**Hand-over after the customer visit: six-axis arm for work beside people**

The customer makes bench automation for small workshops and sells it through dealers. They want a six-axis collaborative robot arm that loads machines and packs parts next to the operator, without a fence. They expect 3,000 a year.

What it has to do:
- Carry 5 kg, gripper included, with the load's centre up to 50 mm in front of the tool face, at 850 mm from the base axis to the tool axis.
- Turn every joint at 180°/s and a full turn each way from its middle.
- Come back to a point within 0.1 mm.
- Notice by itself that it has run into someone, and stop.
- Hold its load in any pose when the power fails.

What it must fit:
- Bench: four M8 bolts on a 132 mm circle and two 8 mm dowels on the same circle. The foot may be 170 mm wide at most.
- Tool: ISO 9409-1-50-4-M6, with an eight-pin M8 connector for the gripper.
- Supply: 48 V from the customer's cabinet over a 6 m cable, about 200 W in ordinary work.

Workshops are dusty and wet, so IP54. No cable may hang outside the arm between foot and tool. One person sets it up, so it should weigh no more than 22 kg with its cable.

Dealers do the repairs. A technician must be able to change any joint at the customer's bench with hand tools, and dealers want few kinds of spare on the shelf.

The works cost should stay under €6,000, for a list price near €20,000.

Our works is a light-alloy machine shop with a small foundry. We cannot heat-treat castings, and assembly is bench work by a small crew.

## Design

**The shoulder at full stretch**

I put 425 mm between shoulder and elbow and 392.25 mm between elbow and wrist. With the tool pointing down, the wrist adds 94.65 mm. Full stretch is then 912 mm, and 850 mm is reached with the elbow still bent.

The load's centre can stand 163 mm from the first wrist axis (94.65 mm across, 82.3 + 50 mm along the tool), so at most 980 mm from the shoulder. That gives 5 × 9.81 × 0.98 = 48 N m. I estimate the moving links at 8.4, 2.3, 1.2, 1.2 and 0.2 kg from the shoulder outward, which adds about 54 N m. The shoulder holds 102 N m. The first wrist joint holds 8 N m from the load and about 2 from its own links.

**Two kinds of joint, three of each**

One joint size throughout would suit the dealers best. But a large joint is about 2.5 kg heavier than a small one. Three of them at the wrist add 7.5 kg near 0.85 m, or 63 N m, which takes the shoulder to 165 N m and the arm past 22 kg. Six sizes would each fit their load, but need six sets of tooling. Two sizes, 116 and 77 mm across, put 9,000 a year through each tool, and a dealer stocks two spares. The cost aim settles it.

Every housing is a T: one link turns on the barrel's end, and the other bolts to the branch. The forearm runs beside the upper arm with 40 mm between the tubes, so the elbow can fold.

For the reducer, one arc minute of backlash at 912 mm is already 0.27 mm at the tool. That rules out an ordinary planetary gear, so I buy strain wave gears of 101 to 1 on crossed roller bearings, which also carry the link's tilting load. The large one's limit for average torque is 108 N m against my 102; I use it to 150 N m for acceleration. The small one's is 11 against 10, with 28 at peak.

The large frameless motor gives 2.4 N m at peak, or 242 N m at the joint before losses. The small one gives 42 N m at peak and 16 continuously, also before losses, so its warmth under a steady full load needs a test. At 180°/s the motors run at 3,030 rpm, where back-EMF is 0.16 × 317 × √(2/3) = 41.5 V. On a rail that can sag to 44 V, that leaves little to drive current.

The motor shaft's rear bearing stands against a lip in the housing. In the large joint, a 185 N wave spring under the front bearing outweighs the gear's estimated 120 N thrust the other way, so the shaft stays put and the encoder keeps its gap.

**Holding on when the power goes**

A usual power-off brake has a magnet that pulls against the whole clamping force. I separate the two. A thin six-spoked star sits between friction washers on the motor shaft, pressed by a wave spring, with 220 N in the large joint. A small spring lifts a pin between the spokes; the solenoid only pushes that pin down, against about 3.4 N. Two faces × 0.2 × 220 N × 18 mm × 101 give 160 N m at the joint, above the 102 it must hold. At a friction of 0.35 it would be 280 N m, right at the gear's momentary limit of 284, so each large brake is run in and shimmed to 180 to 220 N m.

The price is a small drop. The star can turn a sixth of a turn before a spoke meets the pin: 0.6° at the joint, or 9 mm at the tool from the shoulder alone.

Left fully on, the six solenoids would draw 210 W, more than the whole arm's budget. After a short pulse I chop them to about 7 W together.

**Wires through turning joints**

Slip rings would allow endless turning, which nobody asked for, at six rings an arm. I run the leads through hollow shafts instead, inside a tube that turns with the output. A full turn each way falls on 126 mm of lead in a large joint, 2,860° a metre, against about 2,990 allowed for the 22-gauge wire. In a small joint it is 3,870 against 3,950 for 26-gauge. The leads are therefore wear parts, plugged at each board; their life is to be tested.

Both encoders, one on the motor and one on the output, are read from the joint's own board. With the motor current they reveal a collision, which saves six torque sensors.

**Castings, tubes and seams**

A large housing cut from solid would start as a block of about 4.7 kg and leave mostly as swarf. At 9,000 a year I cast it in A356 in a permanent die, and bore the gear, motor and bearing seats in one clamping. As the casting stays soft, the M4 gear screws get 12.5 mm of thread, over three diameters.

The upper arm is a 6061 tube, 86 mm across with a 3 mm wall. When a brake slips at 220 N m it sees 220,000 / 15,700 mm³ = 14 MPa, against about 105 at yield beside a weld, so welded flanges need no ageing. Their faces and pilots are turned after welding. The forearm is a 75 mm tube, bonded into a cast elbow bend and onto a machined wrist flange. The bond at the elbow is 20 mm deep and then sees 220,000 / (π × 37.5² × 20) = 2.5 MPa; the epoxy's fatigue is to be tested.

Caps are injection moulded in PC-ABS. Motors, gears, bearings, shaft seals, solenoids and the encoders' discs, rings and readers are bought.

Most seams must come apart from outside. The flange screws stay in one part, their heads pass keyholes in the other, and a twist of 11° or 13° brings the parts to a stop. An alignment screw clocks the seam, and a flat spanner tightens the screws through the gap. Ten M4 of stainless class A2-80 at 3 N m clamp with about 37 kN, which holds 280 N m by friction at 0.15. A PTFE strip and a rubber band then close the gap. At the upper arm, socket screws go in beside the tube.

Each joint is built on the bench: stator into housing, gear unit from the output side, then brake, board and wire plate from the cap side. The arm goes together from the foot up; bands and caps come last. To change a joint, the technician opens the caps, cuts the leads' ties, unplugs the leads and undoes its seams.

**Against the brief**

- 5 kg at 850 mm: not yet shown on torque, 102 of 108 N m at the shoulder and 10 of 11 at the wrist. Both margins are thin and rest on estimated masses, so the links must be weighed, and the small motor's warmth is to be tested.
- 180°/s: to be tested under full load, because of the back-EMF, once the winding's own voltage drop is worked out; if the two pass 44 V, the motors need fewer turns. Missed by the wrists beside the forearm and by the elbow where its tubes pass, as the controller must slow them there. The customer must be asked about that; a cure needs the wrists further out and the tubes further apart.
- A full turn each way: met by the base joint, and by the three wrists as long as the tool is kept clear of the forearm. Missed by the elbow, where the wrist meets the base at about 160°, and on a flat bench by the shoulder, where the elbow touches the bench about 4° below level. Before release the customer must say whether 160° each way at the elbow and 94° at the shoulder will do; if not, the foot must be about 0.4 m taller and the links set further apart sideways, and that weight must first be worked out against the 2 kg left under 22 kg and the shoulder's last 6 N m. The model printed below doesn't have that foot and spacing.
- 0.1 mm: to be tested.
- Collision stop: to be tested.
- Holding without power: met by calculation, after the small drop, which the elbow and first wrist bring to some 15 mm; the customer has yet to agree to it. The blow of a pin catching a star at full speed is still to be tested.
- Foot: met, 149 mm, or 150.5 over the cable bush.
- Bench, tool and connector interfaces: met.
- 48 V over the 6 m cable: met, as its 1 mm² cores drop 3 V at 12.5 A and the boards need 37.3 V at worst. 200 W: to be tested.
- IP54: gaskets, O-rings and bands are in place; to be tested.
- Cables inside: met.
- Mass: by estimate no more than about 20 kg with the cable; so near 22, the first arm must be put on the scales.
- Changing a joint with hand tools: met, with two kinds of spare joint.
- €6,000: not costed. Two joint sizes, cast housings, wires without slip rings and no torque sensors serve it.

One more tight spot: the third wrist's cap passes the forearm tube with less than 1 mm to spare, so the tolerances of the cap and of the machined lengths behind it must be added up before release. On an arm without a fence, that gap can also crush a finger, and so can the tool where it meets the forearm. The controller must therefore slow the wrists beside the forearm and back them off before they squeeze with more than 140 N, the limit for fingers in ISO/TS 15066. How slow they must go is still to be found, by measuring that force before release. The same goes for the elbow, as its tubes pass 40 mm apart and ISO 13854 asks 100 for a hand.

design.py (build123d, millimetres) builds the pieces and their assembly, and ends with product, the parts list, where each made piece names the folder of its shop programs. Its other words: bodies: what moves as one, the first standing still; joins: how the copies of a body hold; joints: a tree, each at 0 in the pose drawn; couples: gears, screws, belts and cables; followers: pushed along until they touch; springs: their two ends; order: each copy with the way it comes from, and how far; show: about six seconds of the product at work; stands: false if it is held, hung or bolted down; mounted: what a wall, door or bench holds; yearly: how many are made in a year; spec: the ratings, loads, sizes and flows of such a product; drives: what moves each axis; tools: tool points with their payload; harnesses: wires and cables with their ends, holds and runs, cut to length. Part 1 of 3:

FILE: design.py
"""Six-axis collaborative arm, 5 kg at 850 mm: three large and three small joint modules, two tubes and an elbow bend."""

import math
from functools import cache

from build123d import *


# ---- The arm ----
SHOULDER_HEIGHT = 89.2
UPPER_ARM = 425
FOREARM = 392.25
WRIST_OFFSET = 109.15  # axis 5 beside axis 1
TOOL_REACH = 82.3  # axis 5 to the tool face

BASE_TURN = 5  # the cable's line, from -y toward +x
FOREARM_RISE = 27
WRIST_RISE = 26  # axis 5 above level

# ---- Common to all pieces ----
PITCH = {3: 0.5, 4: 0.7, 5: 0.8, 6: 1}
CLEARANCE = {3: 3.4, 4: 4.5}
COUNTERBORE = {3: 6, 4: 8}
CAP_HEAD = {3: (5.5, 2.5), 4: (7, 3)}  # head, key
HEX_HEAD = {3: (5.5, 2), 4: (7, 2.8)}  # across flats, height
WASHER = {3: (7, 0.5), 4: (9, 0.8)}
FIT = 0.02  # play a side on gear seats and bonded seats
PILOT_PLAY = 0.045  # a side, between modules
BEARING_PRESS = 0.005  # a side: k5 journals, M6 bores
RUBBER_PRESS = 0.12  # a side
WAVE_PRESS = 0.1  # a side
LEAD_IN = 0.5
EDGE = 0.3
DRAFT = math.tan(math.radians(1.2))

BOARD_T = 1.6
PLATE_T = 1.5
GASKET_T, GASKET_FREE = 2, 3  # squeezed, and as cut
GASKET_GAP, GASKET_SKIRT = 0.8, 0.9  # the cap hides the gasket but for this gap
SPOT_DEPTH, POST_SPOT = 1.2, 7  # machined seats on the cast bulkhead
STANDOFF_AF, STANDOFF_STUD = 5.5, 6
POST_THREAD = 7.5  # depth of the standoffs' threads
CAP_WALL, CAP_LIP = 2, 3
CAP_TILT, CAP_VAULT_R = 4, 120  # the large crown slants, the small one is vaulted
CAP_WELL_R = 3.4
CAP_ROOT_R = 0.8  # half the wall of the screws' wells, inside where they meet crown and skirt
CAP_SHOULDER_D, CAP_HOLE = 4, 4.3  # the shoulder of a cap screw is as long as the cap's wall is thick
LUG_W, LUG_DEPTH, LUG_REACH, LUG_PLAY = 1, 2, 4, 0.2  # ribs that guide the cap in the housing's mouth
POST_NOTCH, LUG_NOTCH = 7.6, 6.4  # the board touches neither the cap's posts nor its ribs
BAND_GRIP = 0.25
LIP_T, LIP_PRESS = 0.9, 0.25  # the band's sealing lip
RING_GAP = 2  # degrees by which a slide ring stands open
DOG_D, DOG_L, DOG_SCREW_L, DOG_THREAD = 2, 1.5, 10, 7  # the alignment screw of each seam
DOG_WAY = 3.2
GEAR_DOWEL_D, GEAR_DOWEL_L = 2, 6
KEY_W, KEY_H, KEY_PLAY = 3, 0.8, 0.3  # the stator's rib

# Pin brake and encoder readers
SPOKES = 6
PIN_PLAY, PIN_VENT, PIN_ROOT_R, PIN_HEAD_T = 0.05, 0.3, 0.6, 2.5
PIN_STROKE = 3
PIN_FREE = 0.7  # head under the star, brake off
SOLENOID_NOSE, SOLENOID_M = 4.5, 5
DISC_T = 0.6
READER_T = 1.5
MAGNET_HUB, TUBE_FLAT = 4, 0.25
MAGNET_GAP, MAGNET_SETTING = 0.4, 1  # over the reader; how far the ring can be set along its flat each way

# Heat bridge from the large inverter to the bulkhead, round the tips of the brake star
BRIDGE_L, BRIDGE_WALL, BRIDGE_FOOT_T = 36, 3, 2
BRIDGE_NOSE, BRIDGE_TOE, BRIDGE_BACK = 24.5, 30, 47
BRIDGE_SCREW_X, BRIDGE_SCREW_Y, BRIDGE_SLOT = 7, 38.5, 8
BRIDGE_SCREWS = [(side * BRIDGE_SCREW_X, BRIDGE_SCREW_Y) for side in (1, -1)]
BRIDGE_SEAT_R = 6
PAD_L, PAD_W, PAD_Y = 35, 9, 29.5
PAD_T, PAD_FREE = 1.2, 1.5

# What holds the wires on each side of a joint
MOUNT_W, MOUNT_L, MOUNT_T, MOUNT_H = 7, 12, 1.5, 3.7
MOUNT_SCREW_Y, MOUNT_THREAD, MOUNT_FLAT = 6, 6, 0.4
SLEEVE_R, SLEEVE_H, GROMMET_SLIT = 3, 4, 0.6
TIE_W, TIE_T, TIE_HEAD, TIE_GRIP = 2.5, 1, 4.4, 0.25


class Module:
    """Sizes of a joint module, (large, small). z runs from the output face to the cap, and the branch points along +y."""

    def __init__(m, name, column):
        pick = lambda *sizes: sizes[column]
        m.NAME = name
        # Skin
        m.R = pick(58, 38.5)
        m.H = pick(66.2, 48)  # the branch's axis
        m.S = pick(68.5, 46.65)  # the branch's face
        m.FOOT = pick(7.6, 6.5)  # the housing's end; a spanner passes between it and the flange screws' washers
        m.RIM_Z, m.RIM_TILT = pick((104.5, 21), (76.5, 18))
        m.BLEND_SIDE, m.BLEND_CROTCH = pick((28, 6), (19, 4.5))
        m.CAP_Z, m.CAP_LEAN, m.CAP_ROUND = pick((136.5, 2.4, 8), (99, 1.2, 10))  # the third wrist's cap clears the forearm in every pose
        # Flange between modules
        m.FLANGE_T = pick(3, 2.5)
        m.PILOT_R, m.PILOT_L = pick((44, 5), (28, 4))
        m.M = pick(4, 3)
        m.SCREW_R, m.SCREW_L, m.THREAD = pick((50, 12, 9.5), (33, 10, 8))
        m.SCREWS = [side + a for side in (0, 180) for a in pick((-60, -30, 0, 30, 60), (-54, -18, 18, 54))]
        m.TWIST = pick(11, 13)  # from a keyhole's eye to its stop
        m.EYE_D = WASHER[m.M][0] + 0.5
        m.RING_R, m.RING_T = pick((54.6, 1), (36.6, 0.8))
        m.SEAM_W = m.FOOT - m.FLANGE_T
        m.RING_W = m.SEAM_W - 0.3
        m.DOG_Z, m.DOG_ANGLE = pick((-2.5, 270), (-2.3, 90))
        # Strain wave gear, sizes 25 and 14
        m.GEAR_R, m.GEAR_SCREW_R, m.GEAR_SCREWS, m.GEAR_SCREW_L = pick((55, 51, 12, 35), (35, 32, 8, 25))
        m.SPLINE_R, m.OUT_SCREW_R, m.OUT_SCREWS, m.OUT_SCREW_L = pick((42, 38.5, 16, 16), (25, 22, 12, 12))
        m.MESH_R = pick(32.3, 18)
        m.SPLINE_Z, m.RACE_Z, m.BRIM_Z, m.GEAR_TOP, m.SEAT = pick((8, 17, 34, 37, 39.5), (6, 13, 24, 26, 28))
        m.GEAR_THREAD = m.RACE_Z + m.GEAR_SCREW_L - m.SEAT + 1.2
        m.DOWEL_AT = (-m.GEAR_SCREW_R, 0)
        m.ROLLER, m.ROLLERS = pick((6, 36), (3.6, 36))
        m.OUT_RING, m.BRIM_RING, m.CORD = pick((67, 92, 1.2), (38, 56, 0.6))  # O-rings
        m.OUT_HEAD_Z = m.M + 0.4 - m.PILOT_L
        # Motor shaft, bearings and lip seal
        m.SHAFT_R, m.SHAFT_BORE_R = pick((15, 12), (8.5, 6))
        m.BEARING_R, m.BEARING_W, m.PRELOAD = pick((21, 7, 1.3), (13, 5, 1))
        m.PRELOAD_T, m.LIP_R = pick(0.7, 0.4), m.BEARING_R - 1.5
        m.CAM_R, m.CAM_TOP = m.SHAFT_R + 0.5, pick(20, 15)
        m.LAND_R = m.SHAFT_R + 1
        m.SEAL_R, m.SEAL_W, m.SEAL_HUB_R = pick((22.5, 6, 26), (13.5, 4, 16))
        m.TUBE_R, m.TUBE_WALL = pick((10, 1.5), (5, 1))
        m.STEADY_R, m.STEADY_W = pick((13.5, 4), (7.5, 4))
        m.SHAFT_Z = m.SPLINE_Z - m.BEARING_W
        m.PRELOAD_Z = m.SHAFT_Z - m.PRELOAD
        # Frameless motor
        m.STATOR_R, m.GAP_R, m.ROTOR_BORE_R = pick((42.5, 31.5, 17), (25, 17, 10))
        m.STACK, m.END_TURNS, m.SLOTS, m.POLES = pick((23, 5.5, 18, 20), (14, 4, 12, 14))
        m.STACK_Z = m.SEAT + 1.5 + m.END_TURNS
        m.STACK_TOP = m.STACK_Z + m.STACK
        m.CEILING = m.STACK_TOP + m.END_TURNS + 1.5
        m.REAR_Z = m.STACK_TOP + 3.5  # rear bearing
        m.LIP_Z = m.REAR_Z + m.BEARING_W
        m.LEAD_ANGLE, m.LEAD_W, m.LEAD_R = pick((120, 12, 43.5), (125, 8, 26.5))  # groove for the motor's leads, between two gear screws
        m.LEAD_Z = (m.STACK_TOP + m.CEILING) / 2
        # Inside of the housing
        m.ROOM_R, m.BARREL_R, m.POCKET_Z, m.DECK = pick((53.5, 46.8, 57.5, 81), (34.5, 28.8, 42.5, 57))
        m.HUB_R, m.HUB_TOP = pick((25, 84.5), (15.5, 59))
        m.BRANCH_FLOOR = pick(43, 27)
        m.POST_R = pick(46.5, 30)
        m.POSTS = pick((45, 135, 225, 315), (30, 150, 270))
        m.BOARD_POSTS = pick((34, 146, 236, 304), (45, 165, 285))  # of its own, so that no push on the cap reaches the encoders' readers
        m.RIBS = pick(((0, 32), (180, 32), *(((a + b) / 2, 19) for a, b in zip(m.POSTS, m.BOARD_POSTS))), ((22, 32), (157.5, 17), (277.5, 17)))  # angle, width
        m.LUGS = pick((20, 78, 102, 160, 250, 290), (55, 125, 220, 320))
        m.PIN_X = pick(47, 28.5)
        m.FEET = pick([(x, y) for x in (46, -46) for y in (11.5, -11.5)], [])  # the large wire plate has posts of its own
        # Board, wire plate and cap on their standoffs
        m.LOW_POST, m.PLATE_POST, m.CAP_POST = pick((20, 35, 45), (15, 27, 5))
        m.CAP_SCREW_L = pick(6, 5)
        m.BOARD_Z = m.DECK + m.LOW_POST
        m.BOARD_TOP = m.BOARD_Z + BOARD_T
        m.PLATE_Z = m.DECK + m.PLATE_POST
        m.POST_TOP = pick(m.DECK, m.PLATE_Z + PLATE_T) + m.CAP_POST
        m.BOARD_R, m.BOARD_BACK, m.BOARD_SIDE = pick((51, 42.5, 42.5), (33.6, 25, 34))
        m.PLUGS = {  # x, y, angle: 48 V and bus toward the shaft (J1, J3) and toward the branch (J2, J4), motor, brake, fused outlet for the wrists or the tool
            "J1": pick((-9, -36, 0), (-11, -19.25, 0)), "J3": pick((5, -38, 0), (10, -23, 0)),
            "J2": pick((24.5, 35, 90), (10.5, 19, 0)), "J4": pick((24, 24, 90), (0, 19.5, 270)),
            "J5": pick((0, BRIDGE_SCREW_Y, 0), (-8, 18, 90)), "J6": pick((31, -22, 0), (21, -13, 0)), "J7": pick((16, -36, 0), (-22, -7, 90))}
        m.LEADS = {"J1": pick(52, 31), "J2": pick(42, 27), "J3": pick(60, 36), "J4": pick(50, 23), "J5": pick(95, 72), "J6": pick(35, 22), "J7": pick(55, 37)}  # free lengths
        m.TIE_Z = pick(112, 77.3)  # the tie mount, on a flat of the wall over the branch
        m.GROMMET_HOLE, m.GROMMET_FLATS, m.GROMMET_D, m.GROMMET_LIP = pick((12, 10, 15, 1.8), (8, 6.6, 10.5, 1.5))  # the plugs pass the hole
        m.GROMMET_BORE, m.GROMMET_MOUTH = pick((2.4, 6.4), (1.8, 4))  # the bundles are 2.5 and 3.2, and 1.9 and 2.2 across
        m.SLEEVE_Z = PLATE_T + m.GROMMET_LIP
        m.GRIP_Z = m.PLATE_Z + m.SLEEVE_Z + TIE_HEAD / 2
        # Brake stack and encoders
        m.STAR_R, m.STAR_ROOT_R, m.STAR_T = pick((42.6, 21, 1.5), (26.1, 12, 1.2))
        m.SPOKE_ROOT, m.SPOKE_TIP = pick((6.8, 2.6), (4.2, 1.9))
        m.SHIM_R, m.SHIM_T, m.WAVE_H, m.WAVE_T = pick((21, 1, 1.4, 0.65), (12, 0.5, 0.8, 0.35))
        m.CLIP_T, m.GROOVE_R, m.CLIP_B, m.CLIP_LUG = pick((1.5, 14.3, 3.5, 5), (1, 8.1, 2.3, 3.8))  # DIN 471
        m.FLAT_X = pick(14.55, 8.15)  # two flats on the shaft drive the friction washers
        m.STAR_Z = pick(90.2, 62.4)
        m.FRICTION = (m.STAR_Z - m.SHIM_T, m.STAR_Z + m.STAR_T)
        m.WAVE_Z = m.FRICTION[0] - m.WAVE_H
        m.SHIM_Z = m.WAVE_Z - m.SHIM_T
        m.CLIPS = (m.SHIM_Z - m.CLIP_T, m.FRICTION[1] + m.SHIM_T)
        m.PIN_D, m.PIN_GUIDE, m.PIN_NECK_D, m.PIN_NECK, m.PIN_HEAD_D = pick((6, 15, 4, 27, 14), (4, 10, 2.8, 15, 9))
        m.HEAD_Z = m.STAR_Z - PIN_FREE - PIN_HEAD_T
        m.PIN_Z = m.HEAD_Z - m.PIN_NECK - m.PIN_GUIDE
        m.PIN_FLOOR, m.PIN_SPOT = m.PIN_Z - 1.5, pick(15, 12)
        m.SPRING_D, m.SPRING_WIRE, m.SPRING_COILS, m.SPRING_FITTED, m.SPRING_FREE = pick((8, 0.6, 4.5, 8, 13.5), (5.6, 0.35, 4, 5.5, 12))
        m.SPRING_Z, m.SPRING_SEAT = m.HEAD_Z - m.SPRING_FITTED, m.SPRING_D + 0.4
        m.SOLENOID_D, m.SOLENOID_L, m.PLUNGER_D, m.COIL_OHMS = pick((13, 22, 6, 50), (11, 18, 5, 96))
        m.DISC_Z, m.DISC_R, m.DISC_BORE_R = m.BOARD_Z - 3, pick(23, 17), m.SHAFT_R + 1.5
        m.SHAFT_TOP = m.DISC_Z + 1
        m.MAGNET_Z = m.BOARD_TOP + READER_T + MAGNET_GAP
        m.MAGNET_R, m.MAGNET_T, m.MAGNET_HUB_L = pick((17, 3, 5), (11.5, 1.5, 4.5))
        m.TUBE_Z, m.TUBE_TOP = 1 - m.PILOT_L, m.MAGNET_Z + m.MAGNET_T + m.MAGNET_HUB_L
        m.TUBE_FLAT_L = m.MAGNET_HUB_L + MAGNET_SETTING


LARGE, SMALL = Module("Large", 0), Module("Small", 1)

# ---- Base ----
BASE_R, BASE_EDGE, BASE_SLOPE = 74.5, 15, 18
BASE_H = SHOULDER_HEIGHT - LARGE.H
BASE_FACE = Pos(0, 0, BASE_H) * Rot(0, 0, 180)  # its alignment screw lies opposite the cable
BASE_FLOOR = 4.2  # its screws end 0.5 short of the mounting face
BOLT_R, BOLT_HOLE, BOLT_SEAT = 66, 8.5, 9  # four M8 on a 132 circle
NOTCH_R, NOTCH_FLARE = 8.25, 50  # takes an ISO 7089 washer
DOWEL_D, DOWEL_DEPTH = 8, 8
CABLE_D, CABLE_TAIL = 8, 130  # the cable goes on for 6 m to its plug at the cabinet
CABLE_Z = BASE_FLOOR + CABLE_D / 2
BUSH_D, BUSH_L = 12, 14
BEAD_D, BEAD_W = 13.4, 2  # the bush catches in a groove at the end of its seat
CABLE_GRIP = 0.8  # by which the saddle squeezes the jacket
EARTH_AT, LUG_T = (24, 0), 0.8
SADDLE_Y, SADDLE_SCREW_X = -37, 9
SADDLE_SCREWS = [(side * SADDLE_SCREW_X, SADDLE_Y) for side in (1, -1)]
BASE_TIE_AT = (8, 35)  # the screw of the tie mount
FERRITE, FERRITE_L, FERRITE_AT, FERRITE_TURN = 30, 34, (-20, -265), -11

# ---- Upper arm ----
UPPER_R, UPPER_WALL = 43, 3
COLLAR_T, COLLAR_H, COLLAR_SPIGOT, COLLAR_BORE_R = 3, 14, 4, 38
UPPER_L = UPPER_ARM - 2 * (LARGE.S + COLLAR_H)

# ---- Forearm ----
FORE_Y = WRIST_OFFSET - SMALL.H - SMALL.S
FORE_R, FORE_WALL = 37.5, 2.5
BEND_DROP = LARGE.S - FORE_Y
BEND_REACH, BEND_END_R, BEND_WALL = 67, 41.5, 4.5
BEND_RING, BEND_SOCKET = 14, 20
WRIST_COLLAR, WRIST_SPIGOT, WRIST_SPIGOT_R = 8, 18, 35.3
FORE_START = BEND_REACH - BEND_SOCKET
FORE_L = FOREARM - SMALL.S - WRIST_COLLAR - FORE_START
ALIGN_AT = 8  # alignment screws, from each seam

# ---- Tool flange: the face is ISO 9409-1-50-4-M6 ----
TOOL_L = TOOL_REACH - SMALL.H
TOOL_R, BOSS_R, BOSS_H = 37.5, 31.5, 6.5
RECESS_D, RECESS_DEPTH = 31.5, 6
TOOL_SCREW_R, TOOL_THREAD, TOOL_DOWEL = 25, 8, 6
TOOL_ROOM_R, TOOL_ROOM = 27, 21
TOOL_BOARD_R, TOOL_BOARD_SCREW_R, TOOL_SPACER = 25, 20.5, 2
TOOL_PINS = {"AI2": "white", "AI3": "brown", "DI9": "green", "DI8": "yellow", "POWER": "grey", "DO9": "pink", "DO8": "blue", "GND": "red"}  # pins 1 to 8
TOOL_PLUGS = {"J1": (-6, -14, 90), "J2": (0, 12, 0)}  # supply and bus, leads of the connector
TOOL_TIE_ANGLE, TOOL_LOOP_Z = -15, -9.5  # the tie mount lies under a screw of the board
SOCKET_Z, SOCKET_SEAT, SOCKET_L, SOCKET_SPOT = -14, 36.8, 8, 12  # M8 x 1 connector to IEC 61076-2-104

UP = (Align.CENTER, Align.CENTER, Align.MIN)
DOWN = (Align.CENTER, Align.CENTER, Align.MAX)


# ======================================================================== Features


def polar(radius, angle):
    return radius * math.cos(math.radians(angle)), radius * math.sin(math.radians(angle))


def circle_of(radius, angles):
    """Points on a circle: at the angles given, or so many evenly spaced, the first half a step from +x."""
    if isinstance(angles, int):
        angles = [(k + 0.5) * 360 / angles for k in range(angles)]
    return [polar(radius, a) for a in angles]


def at_height(z, points):
    return [(x, y, z) for x, y in points]


def section(*corners):
    """Half section of a round piece from corners (r, z); a third number is a chamfer, or a radius if negative."""
    with BuildSketch(Plane.XZ) as half:
        Polygon(*[c[:2] for c in corners], align=None)
        for r, z, size in (c for c in corners if len(c) == 3):
            corner = half.vertices().sort_by_distance((r, z, 0))[0]
            chamfer(corner, size) if size > 0 else fillet(corner, -size)
    return half.sketch


def turned(half):
    with BuildPart() as piece:
        revolve(half, Axis.Z)
    return piece.part


def ring(inner, outer, height):
    return turned(section((inner, 0), (outer, 0), (outer, height), (inner, height)))


def tapped(d, depth):
    """A blind tapped hole, down from z = 0; the drill goes two pitches deeper."""
    core, end = (d - PITCH[d]) / 2, -depth - 2 * PITCH[d]
    return turned(section((0, 0), (0, end), (core, end), (core, -depth), (d / 2, -depth), (d / 2, 0)))


def pilot_bore(m):
    """The seat for a flange's pilot, down from z = 0."""
    depth = m.PILOT_L + 0.5
    return turned(section((0, 0), (0, -depth), (m.PILOT_R, -depth), (m.PILOT_R, -LEAD_IN), (m.PILOT_R + LEAD_IN, 0)))


def dog_seat(m):
    """Where a seam's alignment screw bears on the pilot; its z points outward."""
    return Rot(0, 0, m.DOG_ANGLE) * Pos(m.PILOT_R - PILOT_PLAY, 0, m.DOG_Z) * Rot(0, 90, 0)


def dog_hole(m):
    """In a pilot, for the point of the alignment screw."""
    return dog_seat(m) * turned(section((0, -DOG_L - 0.5), (DOG_D / 2, -DOG_L - 0.5), (DOG_D / 2, 0.5), (0, 0.5)))


def dog_thread(m):
    """Through the wall round a pilot's seat."""
    outside = m.R - m.PILOT_R + 1
    return dog_seat(m) * turned(section((0, -0.5), (1.5, -0.5), (1.5, DOG_THREAD), (DOG_WAY / 2, DOG_THREAD), (DOG_WAY / 2, outside), (0, outside)))


def keyholes(m):
    with BuildSketch() as holes:
        for a in m.SCREWS:
            SlotArc(Edge.make_circle(m.SCREW_R, start_angle=a, end_angle=a + m.TWIST), CLEARANCE[m.M])
            with Locations(polar(m.SCREW_R, a + m.TWIST)):
                Circle(m.EYE_D / 2)
    return holes.sketch


def slanted(z, tilt, y=0):
    """A plane through the axis at z that rises toward the branch, with its origin at y."""
    return Plane((0, y, z + y * math.tan(math.radians(tilt))), x_dir=(1, 0, 0), z_dir=(0, *polar(1, 90 + tilt)))


def rim(m, above=0):
    return slanted(m.RIM_Z + above / math.cos(math.radians(m.RIM_TILT)), m.RIM_TILT)


def branch(m):
    """The side face of a housing; its z points out of it."""
    return Plane((0, m.S, m.H), x_dir=(1, 0, 0), z_dir=(0, 1, 0))


def room_radius(m, z):
    """Of the drafted wall behind the bulkhead."""
    return m.ROOM_R + (z - m.POCKET_Z) * DRAFT


def mount_flat(m):
    """Cast on that wall for the tie mount; its z points at the axis."""
    return Plane((0, room_radius(m, m.TIE_Z) - MOUNT_FLAT, m.TIE_Z), x_dir=(1, 0, 0), z_dir=(0, -1, DRAFT))


def oval(plane, radius):
    """Where a slanted plane cuts an upright cylinder."""
    with BuildSketch(plane) as cut:
        Ellipse(radius, radius / plane.z_dir.Z)
    return cut.sketch


# ======================================================================== Joint module: made pieces


def tee(m):
    """Barrel and branch of one diameter, and the blend that is wide at the sides and narrow in the crotches."""
    r, h, side, crotch = m.R, m.H, m.BLEND_SIDE, m.BLEND_CROTCH
    far = 2 * (r + crotch) - side
    with BuildPart() as barrel:
        with Locations((0, 0, h)):
            Cylinder(r, 3 * r, rotation=(0, 0, -90))
        with BuildSketch(Plane.YZ):
            Polygon((0, h - side), (2 * r, h - far), (2 * r, h + far), (0, h + side), align=None)
        extrude(amount=2 * r, both=True, mode=Mode.SUBTRACT)
    with BuildPart() as stub:
        with Locations(Plane((0, 0, h), x_dir=(0, 0, -1), z_dir=(0, 1, 0))):
            Cylinder(r, m.S, align=UP)
        with BuildSketch(Plane.YZ):
            Polygon((side, h), (far, h - 2 * r), (far, h + 2 * r), align=None)
        extrude(amount=2 * r, both=True, mode=Mode.INTERSECT)
    faces = [*barrel.faces().filter_by(GeomType.CYLINDER), *barrel.faces().filter_by(Axis.Z), *stub.faces().filter_by(GeomType.CYLINDER), *stub.faces().filter_by(Axis.Y)]
    arc = (1, math.sqrt(0.5), 1)
    for hand in (1, -1):
        for way in (1, -1):
            net = [[(hand * x, w, h + way * (w + a)), (hand * x, w, h + way * w), (hand * x, w + a, h + way * w)] for x, w, a in ((r, 0, side), (r, r, crotch), (0, r, crotch))]
            faces.append(Face.make_bezier_surface(net, [[u * v for v in arc] for u in arc]))
        flanks = [Edge.make_tangent_arc((hand * r, side, h), (0, -1, 0), (hand * r, 0, h + way * side)) for way in (1, -1)]
        faces.append(Face(Wire([*flanks, Edge.make_line((hand * r, 0, h - side), (hand * r, 0, h + side))])))
    return Solid(Shell(faces)).fix()


def cap_side_room(m):
    """The room behind the bulkhead, with the pockets between motor barrel, ribs and outer wall."""
    top, deck = m.H + 2 * m.R, m.DECK + SPOT_DEPTH
    rise = deck - m.POCKET_Z
    with BuildPart() as room:
        revolve(section((0, m.HUB_TOP), (m.HUB_R, m.HUB_TOP), (m.HUB_R + m.HUB_TOP - deck, deck), (m.BARREL_R - rise * DRAFT, deck), (m.BARREL_R, m.POCKET_Z, -2),
                        (m.ROOM_R, m.POCKET_Z, -2), (room_radius(m, top), top), (0, top)), Axis.Z)
        split(bisect_by=mount_flat(m), keep=Keep.TOP)
        for angle, width in m.RIBS:
            with BuildSketch(Plane.YZ.rotated((0, 0, angle))):
                with Locations((0, deck)):
                    Trapezoid(width + 2 * (rise + 1) * DRAFT, rise + 1, 90 - math.degrees(math.atan(DRAFT)), align=(Align.CENTER, Align.MAX))
            extrude(amount=m.R, mode=Mode.SUBTRACT)
    return room.part


def branch_room(m, stock=0):
    """The way for the wires, from the side face into the room behind the bulkhead."""
    mouth = m.PILOT_R - 1.5
    with BuildPart() as room:
        with Locations(branch(m).offset(stock)):
            Cone(mouth - (m.S - m.BRANCH_FLOOR) * 2 * DRAFT, mouth + stock * 2 * DRAFT, m.S - m.BRANCH_FLOOR + stock, align=DOWN)
        drum, neck, knee = m.R + 0.5, m.BARREL_R + 3, m.POCKET_Z - 2
        revolve(section((0, 0), (drum, 0), (drum, knee), (neck, knee + drum - neck), (neck, 3 * m.R), (0, 3 * m.R)), Axis.Z, mode=Mode.SUBTRACT)
    return room.part


def drive_side_section(m):
    """Seats of gear, stator and rear bearing, bored in one clamping. The bearing stands against the lip, which takes the wave generator's thrust."""
    gear, stator, winding = m.GEAR_R + FIT, m.STATOR_R + FIT, m.STATOR_R - 1.1
    return section((0, m.FOOT), (gear + LEAD_IN, m.FOOT), (gear, m.FOOT + LEAD_IN), (gear, m.SEAT), (stator, m.SEAT, LEAD_IN), (stator, m.STACK_TOP),
                   (winding, m.STACK_TOP), (winding, m.CEILING), (m.HUB_R, m.CEILING), (m.HUB_R, m.REAR_Z), (m.BEARING_R, m.REAR_Z, LEAD_IN),
                   (m.BEARING_R, m.LIP_Z), (m.LIP_R, m.LIP_Z), (m.LIP_R, m.HUB_TOP + 1), (0, m.HUB_TOP + 1))


def stator_keyway(m):
    """Cast in; it brings the stator's leads to their groove."""
    with BuildPart() as keyway:
        with BuildSketch(Plane.XY.offset(m.STACK_TOP + KEY_PLAY)):
            with Locations((0, -m.STATOR_R - KEY_H - KEY_PLAY)):
                RectangleRounded(KEY_W + 2 * KEY_PLAY, 6, 0.8, align=(Align.CENTER, Align.MIN))
        extrude(amount=m.STACK_TOP - m.SEAT + 2, dir=(0, 0, -1), taper=-1)
    return keyway.part


@cache
def make_housing(m):
    with BuildPart() as housing:
        add(tee(m))
        split(bisect_by=rim(m), keep=Keep.BOTTOM)
        split(bisect_by=Plane.XY.offset(m.FOOT), keep=Keep.TOP)
        add(cap_side_room(m), mode=Mode.SUBTRACT)
        add(branch_room(m), mode=Mode.SUBTRACT)
        revolve(drive_side_section(m), Axis.Z, mode=Mode.SUBTRACT)
        with Locations(at_height(m.SEAT, circle_of(m.GEAR_SCREW_R, m.GEAR_SCREWS))):
            add(tapped(m.M, m.GEAR_THREAD), rotation=(180, 0, 0), mode=Mode.SUBTRACT)
        with Locations((*m.DOWEL_AT, m.SEAT)):
            Cylinder(GEAR_DOWEL_D / 2 + 0.05, GEAR_DOWEL_L / 2, align=UP, mode=Mode.SUBTRACT)
        add(stator_keyway(m), mode=Mode.SUBTRACT)
        with Locations(branch(m)):
            add(pilot_bore(m), mode=Mode.SUBTRACT)
            add(dog_thread(m), mode=Mode.SUBTRACT)
            with Locations(circle_of(m.SCREW_R, m.SCREWS)):
                add(tapped(m.M, m.THREAD), mode=Mode.SUBTRACT)
        with Locations(at_height(m.DECK, posts(m) + board_posts(m) + m.FEET)):
            Cylinder(POST_SPOT / 2, m.R, align=UP, mode=Mode.SUBTRACT)
            add(tapped(3, POST_THREAD), mode=Mode.SUBTRACT)
        with Locations((m.PIN_X, 0, m.DECK)):  # room for the brake pin's head, the seat of its spring, and its guide
            Cylinder(m.PIN_SPOT / 2, m.R, align=UP, mode=Mode.SUBTRACT)
            Cylinder(m.SPRING_SEAT / 2, m.DECK - m.SPRING_Z, align=DOWN, mode=Mode.SUBTRACT)
            Cylinder(m.PIN_D / 2, m.DECK - m.PIN_FLOOR, align=DOWN, mode=Mode.SUBTRACT)
        if m is LARGE:  # seat and threads of the heat bridge
            with BuildSketch(Plane.XY.offset(m.DECK)):
                with Locations((0, (BRIDGE_TOE + BRIDGE_BACK) / 2)):
                    RectangleRounded(BRIDGE_L + 2 * BRIDGE_SEAT_R, BRIDGE_BACK - BRIDGE_TOE + 1, BRIDGE_SEAT_R)
            extrude(amount=2 * SPOT_DEPTH, mode=Mode.SUBTRACT)
            with Locations(at_height(m.DECK, BRIDGE_SCREWS)):
                Cylinder(1.5, m.DECK - m.CEILING, align=DOWN, mode=Mode.SUBTRACT)
        with BuildSketch(Plane.XY.offset(m.SEAT)):  # the stator's leads slide up this groove, which opens through the motor barrel's wall
            SlotCenterPoint(polar(m.LEAD_R - m.LEAD_W / 4, m.LEAD_ANGLE), polar(m.LEAD_R, m.LEAD_ANGLE), m.LEAD_W)
        extrude(amount=m.CEILING - m.SEAT, mode=Mode.SUBTRACT)
        with Locations(mount_screw_seat(m)):
            add(tapped(3, MOUNT_THREAD), mode=Mode.SUBTRACT)
    return housing.part


def output_flange_section(m):
    pilot, lip, bore = m.PILOT_R - PILOT_PLAY, m.SPLINE_Z + 1.5, m.TUBE_R - m.TUBE_WALL
    return section((bore, -m.PILOT_L, LEAD_IN), (pilot, -m.PILOT_L, LEAD_IN), (pilot, 0), (m.R, 0, EDGE), (m.R, m.FLANGE_T, EDGE), (m.PILOT_R, m.FLANGE_T, -0.4),
                   (m.PILOT_R, lip, EDGE), (m.SPLINE_R + FIT, lip, EDGE), (m.SPLINE_R + FIT, m.SPLINE_Z), (m.BEARING_R, m.SPLINE_Z, LEAD_IN), (m.BEARING_R, m.PRELOAD_Z),
                   (m.TUBE_R, m.PRELOAD_Z, EDGE), (m.TUBE_R, m.TUBE_Z), (bore, m.TUBE_Z))


def make_output_flange(m):
    with BuildPart() as flange:
        revolve(output_flange_section(m), Axis.Z)
        extrude(keyholes(m), amount=m.FLANGE_T, dir=(0, 0, 1), mode=Mode.SUBTRACT)
        add(dog_hole(m), mode=Mode.SUBTRACT)
        with Locations(at_height(m.OUT_HEAD_Z, circle_of(m.OUT_SCREW_R, m.OUT_SCREWS))):
            Hole(CLEARANCE[m.M] / 2)
            Cylinder(COUNTERBORE[m.M] / 2, m.PILOT_L, align=DOWN, mode=Mode.SUBTRACT)
    return flange.part


def cable_tube_section(m):
    bore, outer = m.TUBE_R - m.TUBE_WALL, m.TUBE_R - FIT
    return section((bore, m.TUBE_Z), (outer, m.TUBE_Z, EDGE), (outer, m.TUBE_TOP, EDGE), (bore, m.TUBE_TOP, EDGE))


def make_cable_tube(m):
    """Turns with the output, shields the wires from the motor shaft, and carries the magnetic ring. It slides in its bearing, and draws out with the flange."""
    with BuildPart() as tube:
        revolve(cable_tube_section(m), Axis.Z)
        with Locations((TUBE_FLAT - m.TUBE_R, 0, m.TUBE_TOP)):  # flat for the ring's set screw
            Box(1, m.TUBE_R, m.TUBE_FLAT_L, align=(Align.MAX, Align.CENTER, Align.MAX), mode=Mode.SUBTRACT)
    return tube.part


def clip_grooves(m):
    """Lower edge and width of each circlip groove; the wave spring presses the clips apart."""
    return [(m.CLIPS[0], m.CLIP_T + 0.1), (m.CLIPS[1] - 0.1, m.CLIP_T + 0.1)]


def shaft_steps(m):
    """Radius, from, to: front journal, seat of the wave generator, seal land, collar, rotor seat, rear journal."""
    radii = (m.SHAFT_R + BEARING_PRESS, m.CAM_R + 0.015, m.LAND_R, m.ROTOR_BORE_R + 2, m.ROTOR_BORE_R - FIT, m.SHAFT_R + BEARING_PRESS)
    heights = (m.SHAFT_Z, m.SPLINE_Z, m.CAM_TOP, m.SEAT + 1, m.STACK_Z - 2, m.REAR_Z, m.SHAFT_TOP)
    return list(zip(radii, heights, heights[1:]))


def motor_shaft_section(m, steps, stock=0):
    outside = [(r, z) for r, low, high in steps for z in (low, high)]
    for k in (0, 4, 9, 11):  # lead-ins for front bearing, seal, rotor and rear bearing
        outside[k] += (0.25,)
    for k in (5, 8):  # the collar's roots, rounded for the quench
        outside[k] += (-LEAD_IN,)
    seat, bore = m.SHAFT_TOP - m.STEADY_W, m.STEADY_R - BEARING_PRESS - stock
    return section((m.SHAFT_BORE_R, m.SHAFT_Z), *outside, (bore, m.SHAFT_TOP, EDGE), (bore, seat), (m.SHAFT_BORE_R, seat))


def make_motor_shaft(m):
    with BuildPart() as shaft:
        revolve(motor_shaft_section(m, shaft_steps(m)), Axis.Z)
        for z, width in clip_grooves(m):
            with Locations((0, 0, z)):
                add(ring(m.GROOVE_R, m.SHAFT_R + 1, width), mode=Mode.SUBTRACT)
        with Locations((0, 0, m.WAVE_Z)):
            with PolarLocations(m.FLAT_X, 2):
                Box(1, m.SHAFT_R, m.SHAFT_TOP - m.WAVE_Z, align=(Align.MIN, Align.CENTER, Align.MIN), mode=Mode.SUBTRACT)
    return shaft.part


def seal_plate_section(m):
    outer, hub, bore = m.GEAR_R - FIT, m.GEAR_TOP - m.SEAL_W, m.LAND_R + 0.5
    return section((bore, m.GEAR_TOP), (m.SEAL_R, m.GEAR_TOP), (m.SEAL_R, hub, LEAD_IN), (m.SEAL_HUB_R, hub, EDGE), (m.SEAL_HUB_R, m.GEAR_TOP, -0.4),
                   (outer, m.GEAR_TOP, EDGE), (outer, m.SEAT, EDGE), (bore, m.SEAT))


def make_seal_plate(m):
    """Keeps the gear's grease out of the motor."""
    with BuildPart() as plate:
        revolve(seal_plate_section(m), Axis.Z)
        with Locations(circle_of(m.GEAR_SCREW_R, m.GEAR_SCREWS)):
            Hole(CLEARANCE[m.M] / 2)
        with Locations(m.DOWEL_AT):
            Hole(GEAR_DOWEL_D / 2 - 0.01)
    return plate.part


def star_corners(m):
    """x, y and corner radius round the brake star."""
    step = 360 / SPOKES
    root, tip = (math.degrees(math.asin(width / 2 / r)) for width, r in ((m.SPOKE_ROOT, m.STAR_ROOT_R), (m.SPOKE_TIP, m.STAR_R)))
    flank = ((m.STAR_ROOT_R, root, 1.5 * m.STAR_T), (m.STAR_R, tip, m.STAR_T / 2))
    spoke = [(m.STAR_ROOT_R + 0.5, 0, m.STAR_ROOT_R / 2), *((r, step / 2 - a, corner) for r, a, corner in flank), *((r, step / 2 + a, corner) for r, a, corner in flank[::-1])]
    return [(*polar(r, k * step + a), corner) for k in range(SPOKES) for r, a, corner in spoke]


def make_brake_star(m):
    """Light, with spokes that spring when the pin catches one at speed."""
    with BuildPart() as star:
        with BuildSketch() as flat:
            Polygon(*[c[:2] for c in star_corners(m)], align=None)
            for x, y, radius in star_corners(m):
                fillet(flat.vertices().sort_by_distance((x, y, 0))[0], radius)
            Circle(m.SHAFT_R + 0.1, mode=Mode.SUBTRACT)
        extrude(amount=m.STAR_T)
    return star.part


def friction_washer_bore(m):
    with BuildSketch() as bore:
        Circle(m.SHAFT_R + 0.06)
        Rectangle(2 * (m.FLAT_X + 0.06), 2 * m.SHIM_R, mode=Mode.INTERSECT)
    return bore.sketch


def make_friction_washer(m):
    """Keyed to the shaft on each side of the star, so that the brake slips only on the star's faces."""
    with BuildPart() as washer:
        Cylinder(m.SHIM_R, m.SHIM_T, align=UP)
        extrude(friction_washer_bore(m), amount=m.SHIM_T, mode=Mode.SUBTRACT)
    return washer.part


def brake_pin_section(m, stock=0):
    """With stock, the blank whose neck is still to be turned."""
    guide, head = (m.PIN_D - PIN_PLAY) / 2 + stock, m.PIN_GUIDE + m.PIN_NECK
    neck = [(guide, head)] if stock else [(guide, m.PIN_GUIDE), (m.PIN_NECK_D / 2, head, -PIN_ROOT_R)]
    return section((0, 0), (guide, 0, EDGE + stock), *neck, (m.PIN_HEAD_D / 2, head), (m.PIN_HEAD_D / 2, head + PIN_HEAD_T, 0.1), (0, head + PIN_HEAD_T))


def make_brake_pin(m):
    """Guided at its foot. The long tapered neck is the spring that takes the star's blow, and a flat vents the guide."""
    with BuildPart() as pin:
        revolve(brake_pin_section(m), Axis.Z)
        with Locations((m.PIN_D / 2 - PIN_VENT, 0)):
            Box(1, m.PIN_D, m.PIN_GUIDE + m.PIN_NECK / 2, align=(Align.MIN, Align.CENTER, Align.MIN), mode=Mode.SUBTRACT)
    return pin.part


def make_brake_spring(m):
    return ring(m.SPRING_D / 2 - m.SPRING_WIRE, m.SPRING_D / 2, m.SPRING_FITTED)


def encoder_hub_section(m):
    """Steel, so that it grows as the shaft does. It is bonded on with its lip on the shaft's end, which sets the disc's gap; warmed, it is pulled off by the brim."""
    bore, neck, brim, spigot, lip = m.SHAFT_R + FIT, m.SHAFT_R + 1.5, m.SHAFT_R + 3.5, m.DISC_BORE_R - FIT, m.STEADY_R - 0.5
    return section((bore, m.DISC_Z - 3, EDGE), (neck, m.DISC_Z - 3, EDGE), (neck, m.DISC_Z - 1.5, -0.4), (brim, m.DISC_Z - 1.5), (brim, m.DISC_Z), (spigot, m.DISC_Z),
                   (spigot, m.SHAFT_TOP + 1, EDGE), (lip, m.SHAFT_TOP + 1), (lip, m.SHAFT_TOP), (bore, m.SHAFT_TOP))


def make_encoder_hub(m):
    return turned(encoder_hub_section(m))


def make_joint_board(m):
    with BuildPart() as board:
        with BuildSketch():
            Circle(m.BOARD_R)
            with Locations((0, m.BOARD_BACK)):
                Rectangle(2 * m.BOARD_SIDE, 2 * m.R, align=(Align.CENTER, Align.MAX), mode=Mode.INTERSECT)
            with Locations((m.PIN_X + 5, 0)):  # the solenoid passes here
                SlotCenterToCenter(10, m.SOLENOID_D + 1.5, mode=Mode.SUBTRACT)
            Circle(m.TUBE_R + 1.5, mode=Mode.SUBTRACT)
            for angle in m.POSTS:
                SlotCenterPoint(polar(m.R, angle), polar(m.POST_R, angle), POST_NOTCH, mode=Mode.SUBTRACT)
            with Locations(circle_of(m.ROOM_R, [a for a in m.LUGS if a > 180])):
                Circle(LUG_NOTCH / 2, mode=Mode.SUBTRACT)
            with Locations(board_posts(m)):
                Circle(1.6, mode=Mode.SUBTRACT)
        extrude(amount=BOARD_T)
    return board.part


def bridge_corners():
    """y and z round the heat bridge's profile."""
    foot, top, inside = LARGE.DECK, LARGE.BOARD_Z - PAD_T, BRIDGE_BACK - BRIDGE_WALL
    return [(BRIDGE_TOE, foot), (BRIDGE_BACK, foot), (BRIDGE_BACK, top), (BRIDGE_NOSE, top), (BRIDGE_NOSE, top - BRIDGE_WALL), (inside, top - BRIDGE_WALL),
            (inside, foot + BRIDGE_FOOT_T), (BRIDGE_TOE, foot + BRIDGE_FOOT_T)]


def make_heat_bridge():
    with BuildPart() as bridge:
        with BuildSketch(Plane.YZ):
            Polygon(*bridge_corners(), align=None)
        extrude(amount=BRIDGE_L / 2, both=True)
        with BuildSketch(Plane.XY.offset(LARGE.BOARD_Z - PAD_T)):  # way for its screws, and room for the pins of the motor's plug
            with Locations((0, BRIDGE_SCREW_Y)):
                SlotCenterToCenter(2 * BRIDGE_SCREW_X, BRIDGE_SLOT)
        extrude(amount=-BRIDGE_WALL, mode=Mode.SUBTRACT)
        with Locations(BRIDGE_SCREWS):
            Hole(CLEARANCE[3] / 2, LARGE.BOARD_Z)
    return bridge.part


def flexure_slots(radii, width):
    """Pairs of arcs, each pair a quarter turn from the last, which let the plate's middle follow the wires."""
    with BuildSketch() as slots:
        for k, radius in enumerate(radii):
            web = math.degrees((width / 2 + 1.5) / radius)
            for start in (90 * k, 90 * k + 180):
                SlotArc(Edge.make_circle(radius, start_angle=start + web, end_angle=start + 180 - web), width)
    return slots.sketch


def grommet_hole(m):
    """Its two flats keep the grommet from turning with the wires."""
    with BuildSketch() as hole:
        Circle(m.GROMMET_HOLE / 2)
        Rectangle(m.GROMMET_HOLE + 1, m.GROMMET_FLATS, mode=Mode.INTERSECT)
    return hole.sketch


def grommet_outside(m):
    outer, lip = m.GROMMET_D / 2, m.GROMMET_LIP
    with BuildPart() as outside:
        extrude(grommet_hole(m), amount=PLATE_T)
        revolve(section((0, -lip), (outer, -lip, -LEAD_IN), (outer, 0), (0, 0)), Axis.Z)
        revolve(section((0, PLATE_T), (outer, PLATE_T), (outer, m.SLEEVE_Z, -LEAD_IN), (SLEEVE_R, m.SLEEVE_Z, -LEAD_IN), (SLEEVE_R, m.SLEEVE_Z + SLEEVE_H, -EDGE), (0, m.SLEEVE_Z + SLEEVE_H)), Axis.Z)
    return outside.part


def grommet_inside(m):
    """The bore, which flares toward the shaft, and the slit through which wires that have their plugs go in."""
    bore, low, top = m.GROMMET_BORE / 2, -m.GROMMET_LIP, m.SLEEVE_Z + SLEEVE_H
    with BuildPart() as inside:
        revolve(section((0, low), (m.GROMMET_MOUTH / 2, low), (bore, m.SLEEVE_Z), (bore, top), (0, top)), Axis.Z)
        with Locations((0, 0, low)):
            Box(m.GROMMET_D / 2 + 1, GROMMET_SLIT, top - low, align=(Align.MIN, Align.CENTER, Align.MIN))
    return inside.part


def make_grommet(m):
    """Its bore is smaller than the bundle, and a cable tie round the sleeve squeezes it onto the wires."""
    with BuildPart() as grommet:
        add(grommet_outside(m))
        add(grommet_inside(m), mode=Mode.SUBTRACT)
    return grommet.part


def make_wire_plate(m):
    """Holds the wires over the shaft, and the brake's solenoid: two waved rails on the large module, four arms on the small."""
    with BuildPart() as plate:
        with BuildSketch() as flat:
            if m.FEET:
                Circle(17.5)
                for x, y in m.FEET:
                    sx, sy = math.copysign(1, x), math.copysign(1, y)
                    SlotArc(Edge.make_three_point_arc((sx * 8, sy * 12), (sx * 18, sy * 13), (sx * 27, sy * 9)), 5)
                    SlotArc(Edge.make_three_point_arc((sx * 26, sy * 9.6), (sx * 36, sy * 7.5), (x, y)), 4.6)
                    with Locations((x, y)):
                        Circle(4.2)
                with Locations((25, 0), (-25, 0), (m.PIN_X, 0)):
                    Rectangle(4, 20)
                fillet([v for v in flat.vertices() if abs(math.hypot(v.X, v.Y) - 17.5) < 0.01 and abs(v.Y) > 1], 1)
                add(flexure_slots((10, 14), 1.6), mode=Mode.SUBTRACT)
            else:
                Circle(14.5)
                for angle in (*m.POSTS, 0):
                    Rectangle(m.POST_R, 5, rotation=angle, align=(Align.MIN, Align.CENTER))
                with Locations(circle_of(m.POST_R, m.POSTS)):
                    Circle(3.9)
                SlotArc(Edge.make_circle(m.PIN_X, start_angle=0, end_angle=m.POSTS[0]), 4)  # bears the finger that frees the brake
                add(flexure_slots((7.3, 11.2), 1.6), mode=Mode.SUBTRACT)
            with Locations((m.PIN_X, 0)):
                Circle(4.9)
                Circle(SOLENOID_M / 2 + 0.1, mode=Mode.SUBTRACT)
            with Locations(m.FEET or circle_of(m.POST_R, m.POSTS)):
                Circle(1.6, mode=Mode.SUBTRACT)
            add(grommet_hole(m), mode=Mode.SUBTRACT)
        extrude(amount=PLATE_T)
    return plate.part


def cap_dome(m, inset):
    """The cap's skirt and rounded crown, inset under its outer face. The large skirt leans in most on its deep side."""
    foot, top = m.R - 0.8 - inset, m.CAP_Z - inset
    with BuildPart() as dome:
        if m is LARGE:
            loft([oval(rim(m, GASKET_GAP), foot), oval(slanted(top, CAP_TILT, y=m.CAP_LEAN - 0.4), foot - m.CAP_LEAN)], ruled=True)
            fillet(dome.faces().filter_by(GeomType.PLANE).sort_by(Axis.Z)[-1].edges(), m.CAP_ROUND - inset)
        else:
            revolve(section((0, m.DECK), (foot, m.DECK), (foot - m.CAP_LEAN, top + 1), (0, top + 1)), Axis.Z)
            with Locations((0, 0, m.CAP_Z - CAP_VAULT_R)):
                Cylinder(CAP_VAULT_R - inset, 2 * m.R, rotation=(90, 0, 0), mode=Mode.INTERSECT)
            fillet(dome.faces().sort_by(Axis.Z)[-1].edges(), m.CAP_ROUND - inset)
            split(bisect_by=rim(m, GASKET_GAP), keep=Keep.TOP)
    return dome.part


def cap_wells(m, grow):
    """The scoops in which the cap's screws sit, open to the outside."""
    floor = m.POST_TOP + CAP_WALL - grow
    with BuildPart() as wells:
        with BuildSketch(Plane.XY.offset(floor)):
            for angle in m.POSTS:
                with Locations(polar(m.POST_R + 7, angle)):
                    SlotCenterToCenter(14, 2 * (CAP_WELL_R + 0.8 * grow), rotation=angle)
        extrude(amount=16, taper=-2)
    return wells.part


@cache
def cap_outside(m):
    with BuildPart() as outside:
        loft([oval(rim(m, GASKET_GAP), m.R), oval(rim(m, GASKET_GAP + CAP_LIP), m.R - 0.06)], ruled=True)
        add(cap_dome(m, 0) - cap_wells(m, 0))
    return outside.part


@cache
def cap_inside(m):
    """With rounded roots at the wells, and the rebate for the gasket."""
    dome, wells = cap_dome(m, CAP_WALL), cap_wells(m, CAP_WALL)
    with BuildPart() as inside:
        add(dome)
        add(wells, mode=Mode.SUBTRACT)
        fillet(inside.edges(Select.NEW), CAP_ROOT_R)
        loft([oval(rim(m, GASKET_GAP), m.R - GASKET_SKIRT), oval(rim(m, GASKET_T), m.R - GASKET_SKIRT - 0.05)], ruled=True)
    return inside.part

@cache
def cap_lugs(m):
    """Ribs inside the skirt. Their ends reach into the housing's mouth, centre the cap, and pass a side blow to the casting."""
    skirt, lugs = split(cap_dome(m, CAP_WALL / 2), rim(m, GASKET_FREE), Keep.TOP, mode=Mode.PRIVATE), []
    for angle in m.LUGS:
        edge = m.RIM_Z + polar(m.ROOM_R, angle)[1] * math.tan(math.radians(m.RIM_TILT))
        tip, top = edge - LUG_REACH, edge + GASKET_FREE + 2
        low, high = (room_radius(m, z) - LUG_PLAY for z in (tip, top))
        mouth = turned(section((0, tip), (low, tip, 1), (high, top), (0, top)))
        with BuildPart(mode=Mode.PRIVATE) as lug:
            with BuildSketch(Plane.XY.offset(tip - 1)):
                with PolarLocations(m.ROOM_R - LUG_DEPTH, 1, start_angle=angle):
                    Rectangle(4 * LUG_DEPTH, LUG_W, align=(Align.MIN, Align.CENTER))
            blade = extrude(amount=m.CAP_Z + 5 - tip, taper=-0.5, mode=Mode.PRIVATE)
            add(blade & skirt)
            add(blade & mouth)
        lugs.append(lug.part)
    return lugs


def make_cap(m):
    with BuildPart() as cap:
        add(cap_outside(m))
        add(cap_inside(m), mode=Mode.SUBTRACT)
        add(cap_lugs(m))
        with Locations(at_height(m.POST_TOP, circle_of(m.POST_R, m.POSTS))):
            Cylinder(CAP_HOLE / 2, CAP_WALL, align=UP, mode=Mode.SUBTRACT)
    return cap.part


def make_cap_gasket(m):
    stretch = 1 / math.cos(math.radians(m.RIM_TILT))
    with BuildPart() as gasket:
        with BuildSketch():
            Ellipse(m.R - 1.1, (m.R - 1.1) * stretch)
            Ellipse(m.R - 3.6, (m.R - 3.6) * stretch, mode=Mode.SUBTRACT)
        extrude(amount=GASKET_FREE)
    return gasket.part


def make_slide_ring(m):
    """A PTFE strip laid round the flange screws' heads."""
    with BuildPart() as strip:
        revolve(section((m.RING_R, 0), (m.RING_R + m.RING_T, 0), (m.RING_R + m.RING_T, m.RING_W), (m.RING_R, m.RING_W)), Axis.Z, 360 - RING_GAP)
    return strip.part


def make_band(m):
    """Stretched over the slide ring. It sits on the flange, and its greased lip runs on the housing's machined end and seals the seam."""
    inner, root, tip = m.RING_R + m.RING_T - BAND_GRIP, m.SEAM_W - 1, m.SEAM_W + LIP_PRESS
    heel = m.R - 0.4 - LIP_T
    return turned(section((inner, 0), (m.R, 0, -0.5), (m.R, root, -EDGE), (heel + LIP_T, root), (m.R - 0.1, tip), (heel + 0.25, m.SEAM_W), (heel, root), (inner, root)))


# ======================================================================== Base, links and tool flange


def base_section():
    return section((0, 0), (BASE_R, 0, LEAD_IN), (BASE_R, BASE_EDGE, -1), (LARGE.R, BASE_SLOPE, -3), (LARGE.R, BASE_H, EDGE),
                   (LARGE.PILOT_R, BASE_H, LEAD_IN), (LARGE.PILOT_R, BASE_FLOOR, -0.4), (0, BASE_FLOOR))


def notch_corners():
    """The flared pocket round a base bolt that lies on +x: mouth, apex, mouth."""
    apex = BOLT_R - NOTCH_R / math.sin(math.radians(NOTCH_FLARE))
    dx, dy = polar(36, NOTCH_FLARE)
    return [(apex + dx, dy), (apex, 0), (apex + dx, -dy)]


def make_base():
    with BuildSketch() as notch:
        Polygon(*notch_corners(), align=None)
        fillet(notch.vertices().sort_by(Axis.X)[0], NOTCH_R)
    with BuildPart() as base:
        revolve(base_section(), Axis.Z)
        with BuildSketch(Plane.XY.offset(BOLT_SEAT)):
            with PolarLocations(0, 4, start_angle=45):
                add(notch.sketch)
        extrude(amount=BASE_H, mode=Mode.SUBTRACT)
        with Locations(circle_of(BOLT_R, 4)):
            Hole(BOLT_HOLE / 2)
        with Locations(circle_of(BOLT_R, (0, 180))):
            Cylinder(DOWEL_D / 2, DOWEL_DEPTH, align=UP, mode=Mode.SUBTRACT)
        with Locations(at_height(BASE_H, circle_of(LARGE.SCREW_R, LARGE.SCREWS))):
            add(tapped(LARGE.M, LARGE.THREAD), mode=Mode.SUBTRACT)
        with Locations(BASE_FACE):
            add(dog_thread(LARGE), mode=Mode.SUBTRACT)
        with Locations(EARTH_AT, BASE_TIE_AT, *SADDLE_SCREWS):
            Hole(1.5)
        with Locations(Plane((0, -BASE_R, CABLE_Z), z_dir=(0, 1, 0))):
            Cylinder(BUSH_D / 2, BUSH_L, align=UP, mode=Mode.SUBTRACT)
            Cylinder(CABLE_D / 2 + 0.25, BASE_R - LARGE.PILOT_R + 0.5, align=UP, mode=Mode.SUBTRACT)
            with Locations((0, 0, BUSH_L)):
                Cylinder(BEAD_D / 2, BEAD_W, align=DOWN, mode=Mode.SUBTRACT)
    return base.part


def tube_flange_section(stock=0):
    """Face and pilot keep their stock until the arm is welded."""
    pilot, spigot, bore, top = LARGE.PILOT_R - PILOT_PLAY + stock, UPPER_R - UPPER_WALL - 0.15, COLLAR_BORE_R, COLLAR_H + COLLAR_SPIGOT
    return section((bore, -LARGE.PILOT_L, 1), (pilot, -LARGE.PILOT_L, LEAD_IN + stock), (pilot, -stock), (LARGE.R, -stock, EDGE + stock), (LARGE.R, COLLAR_T, -1.5), (UPPER_R, COLLAR_T, -2.4),
                   (UPPER_R, COLLAR_H), (spigot, COLLAR_H), (spigot, top, LEAD_IN), (bore, top, LEAD_IN))


def make_tube_flange():
    with BuildPart() as flange:
        revolve(tube_flange_section(), Axis.Z)
        with Locations(circle_of(LARGE.SCREW_R, LARGE.SCREWS)):
            Hole(CLEARANCE[LARGE.M] / 2)
        add(dog_hole(LARGE), mode=Mode.SUBTRACT)
    return flange.part


def upper_tube_section():
    bore = UPPER_R - UPPER_WALL
    return section((bore, 0, LEAD_IN), (UPPER_R, 0), (UPPER_R, UPPER_L), (bore, UPPER_L, LEAD_IN))


def make_upper_tube():
    return turned(upper_tube_section())


def bend_body(inset):
    """The elbow's bend: round sections that fan from the flange face at z = 0 to the forearm's socket on +x."""
    rings = []
    for angle in range(0, 91, 15):
        c, s = polar(1, angle)
        outer = Vector(BEND_REACH - (BEND_REACH + LARGE.R) * c, 0, -(BEND_DROP + BEND_END_R) * s)
        inner = Vector(BEND_REACH - (BEND_REACH - LARGE.R) * c, 0, -(BEND_DROP - BEND_END_R) * s)
        across = outer - inner
        plane = Plane((outer + inner) / 2, x_dir=-across, z_dir=across.cross(Vector(0, 1, 0)))
        rings.append(Wire.make_circle(across.length / 2 - inset, plane))
    return Solid.make_loft(rings)


def bend_socket():
    """The end face of the elbow counterpart; its z points along the forearm."""
    return Plane((BEND_REACH, 0, -BEND_DROP), x_dir=(0, 0, 1), z_dir=(1, 0, 0))


@cache
def bend_room():
    """The counterpart's cored inside, which leaves a ring for the flange screws and a collar for the tube."""
    with BuildPart() as room:
        add(bend_body(BEND_WALL))
        split(bisect_by=Plane.XY.offset(-BEND_RING), keep=Keep.BOTTOM)
        split(bisect_by=bend_socket().offset(-BEND_SOCKET - 4), keep=Keep.BOTTOM)
        Cylinder(LARGE.PILOT_R - 2, BEND_RING + 12, align=DOWN)
        with Locations(bend_socket()):
            Cylinder(FORE_R - 2, BEND_SOCKET + 6, align=DOWN)
    return room.part


def make_elbow_counterpart():
    with BuildPart() as bend:
        add(bend_body(0))
        add(bend_room(), mode=Mode.SUBTRACT)
        add(pilot_bore(LARGE), mode=Mode.SUBTRACT)
        add(dog_thread(LARGE), mode=Mode.SUBTRACT)
        with Locations(circle_of(LARGE.SCREW_R, LARGE.SCREWS)):
            add(tapped(LARGE.M, LARGE.THREAD), mode=Mode.SUBTRACT)
        with Locations(bend_socket()):
            Cylinder(FORE_R + 0.1, BEND_SOCKET, align=DOWN, mode=Mode.SUBTRACT)
        with Locations(Plane((BEND_REACH - ALIGN_AT, 0, -BEND_DROP), z_dir=(0, 1, 0))):  # alignment screw
            Cylinder(1.5, LARGE.R, align=UP, mode=Mode.SUBTRACT)
    return bend.part


def forearm_tube_section():
    bore, seat, seat_z = FORE_R - FORE_WALL, WRIST_SPIGOT_R + 0.05, FORE_L - WRIST_SPIGOT - 1
    return section((bore, 0, LEAD_IN), (FORE_R, 0, LEAD_IN), (FORE_R, FORE_L), (seat, FORE_L, LEAD_IN), (seat, seat_z), (bore, seat_z - 1))


def make_forearm_tube():
    with BuildPart() as tube:
        revolve(forearm_tube_section(), Axis.Z)
        for z, d in ((BEND_SOCKET - ALIGN_AT, 3.2), (FORE_L - ALIGN_AT, 3)):  # alignment screws: a plain hole and a tapped one
            with Locations(Plane((0, 0, z), z_dir=(0, -1, 0))):
                Cylinder(d / 2, FORE_R + 1, align=UP, mode=Mode.SUBTRACT)
    return tube.part


def wrist_flange_section():
    m, top = SMALL, WRIST_COLLAR + WRIST_SPIGOT
    pilot, bore, room = m.PILOT_R - PILOT_PLAY, m.PILOT_R - 4, WRIST_SPIGOT_R - 2.5
    return section((bore, -m.PILOT_L, 1), (pilot, -m.PILOT_L, LEAD_IN), (pilot, 0), (m.R, 0, EDGE), (m.R, WRIST_COLLAR, EDGE), (WRIST_SPIGOT_R, WRIST_COLLAR),
                   (WRIST_SPIGOT_R, top, LEAD_IN), (room, top, LEAD_IN), (room, WRIST_COLLAR + 3, -2), (bore, WRIST_COLLAR + 3, 1))


def make_wrist_flange():
    m = SMALL
    with BuildPart() as flange:
        revolve(wrist_flange_section(), Axis.Z)
        with Locations((0, 0, m.FLANGE_T)):  # groove for the screw heads and their spanner
            add(ring(m.PILOT_R, m.R + 1, m.FOOT - m.FLANGE_T), mode=Mode.SUBTRACT)
        extrude(keyholes(m), amount=m.FLANGE_T, dir=(0, 0, 1), mode=Mode.SUBTRACT)
        add(dog_hole(m), mode=Mode.SUBTRACT)
        with Locations(Plane((0, 0, WRIST_COLLAR + ALIGN_AT), z_dir=(-1, 0, 0))):  # alignment screw
            Cylinder(1.6, m.R, align=UP, mode=Mode.SUBTRACT)
    return flange.part


def tool_flange_section():
    m = SMALL
    return section((0, RECESS_DEPTH - TOOL_L), (RECESS_D / 2, RECESS_DEPTH - TOOL_L), (RECESS_D / 2, -TOOL_L, LEAD_IN), (BOSS_R, -TOOL_L, LEAD_IN), (BOSS_R, BOSS_H - TOOL_L, -0.4),
                   (TOOL_R, BOSS_H - TOOL_L, 2), (TOOL_R, 0, EDGE), (m.PILOT_R, 0, LEAD_IN), (m.PILOT_R, -m.PILOT_L - 0.5), (TOOL_ROOM_R, -m.PILOT_L - 1.5),
                   (TOOL_ROOM_R, -TOOL_ROOM, -0.4), (0, -TOOL_ROOM))


def socket_seat():
    return Plane((0, SOCKET_SEAT, SOCKET_Z), x_dir=(1, 0, 0), z_dir=(0, 1, 0))


def make_tool_flange():
    with BuildPart() as flange:
        revolve(tool_flange_section(), Axis.Z)
        with Locations(circle_of(SMALL.SCREW_R, SMALL.SCREWS)):
            add(tapped(SMALL.M, SMALL.THREAD), mode=Mode.SUBTRACT)
        add(dog_thread(SMALL), mode=Mode.SUBTRACT)
        with Locations(at_height(-TOOL_ROOM, circle_of(TOOL_BOARD_SCREW_R, (0, 180)))):
            add(tapped(3, 6), mode=Mode.SUBTRACT)
        with Locations(at_height(-TOOL_L, circle_of(TOOL_SCREW_R, 4))):
            add(tapped(6, TOOL_THREAD), rotation=(180, 0, 0), mode=Mode.SUBTRACT)
        with Locations((0, TOOL_SCREW_R, -TOOL_L)):
            Cylinder(TOOL_DOWEL / 2, TOOL_DOWEL + 1, align=UP, mode=Mode.SUBTRACT)
        with Locations(socket_seat()):
            Cylinder(SOCKET_SPOT / 2, 2, align=UP, mode=Mode.SUBTRACT)
            Cylinder(4, SOCKET_SEAT - TOOL_ROOM_R + 1, align=DOWN, mode=Mode.SUBTRACT)
    return flange.part


def make_tool_board():
    with BuildPart() as board:
        Cylinder(TOOL_BOARD_R, BOARD_T, align=UP)
        with Locations(circle_of(TOOL_BOARD_SCREW_R, (0, 180))):
            Hole(1.6)
    return board.part
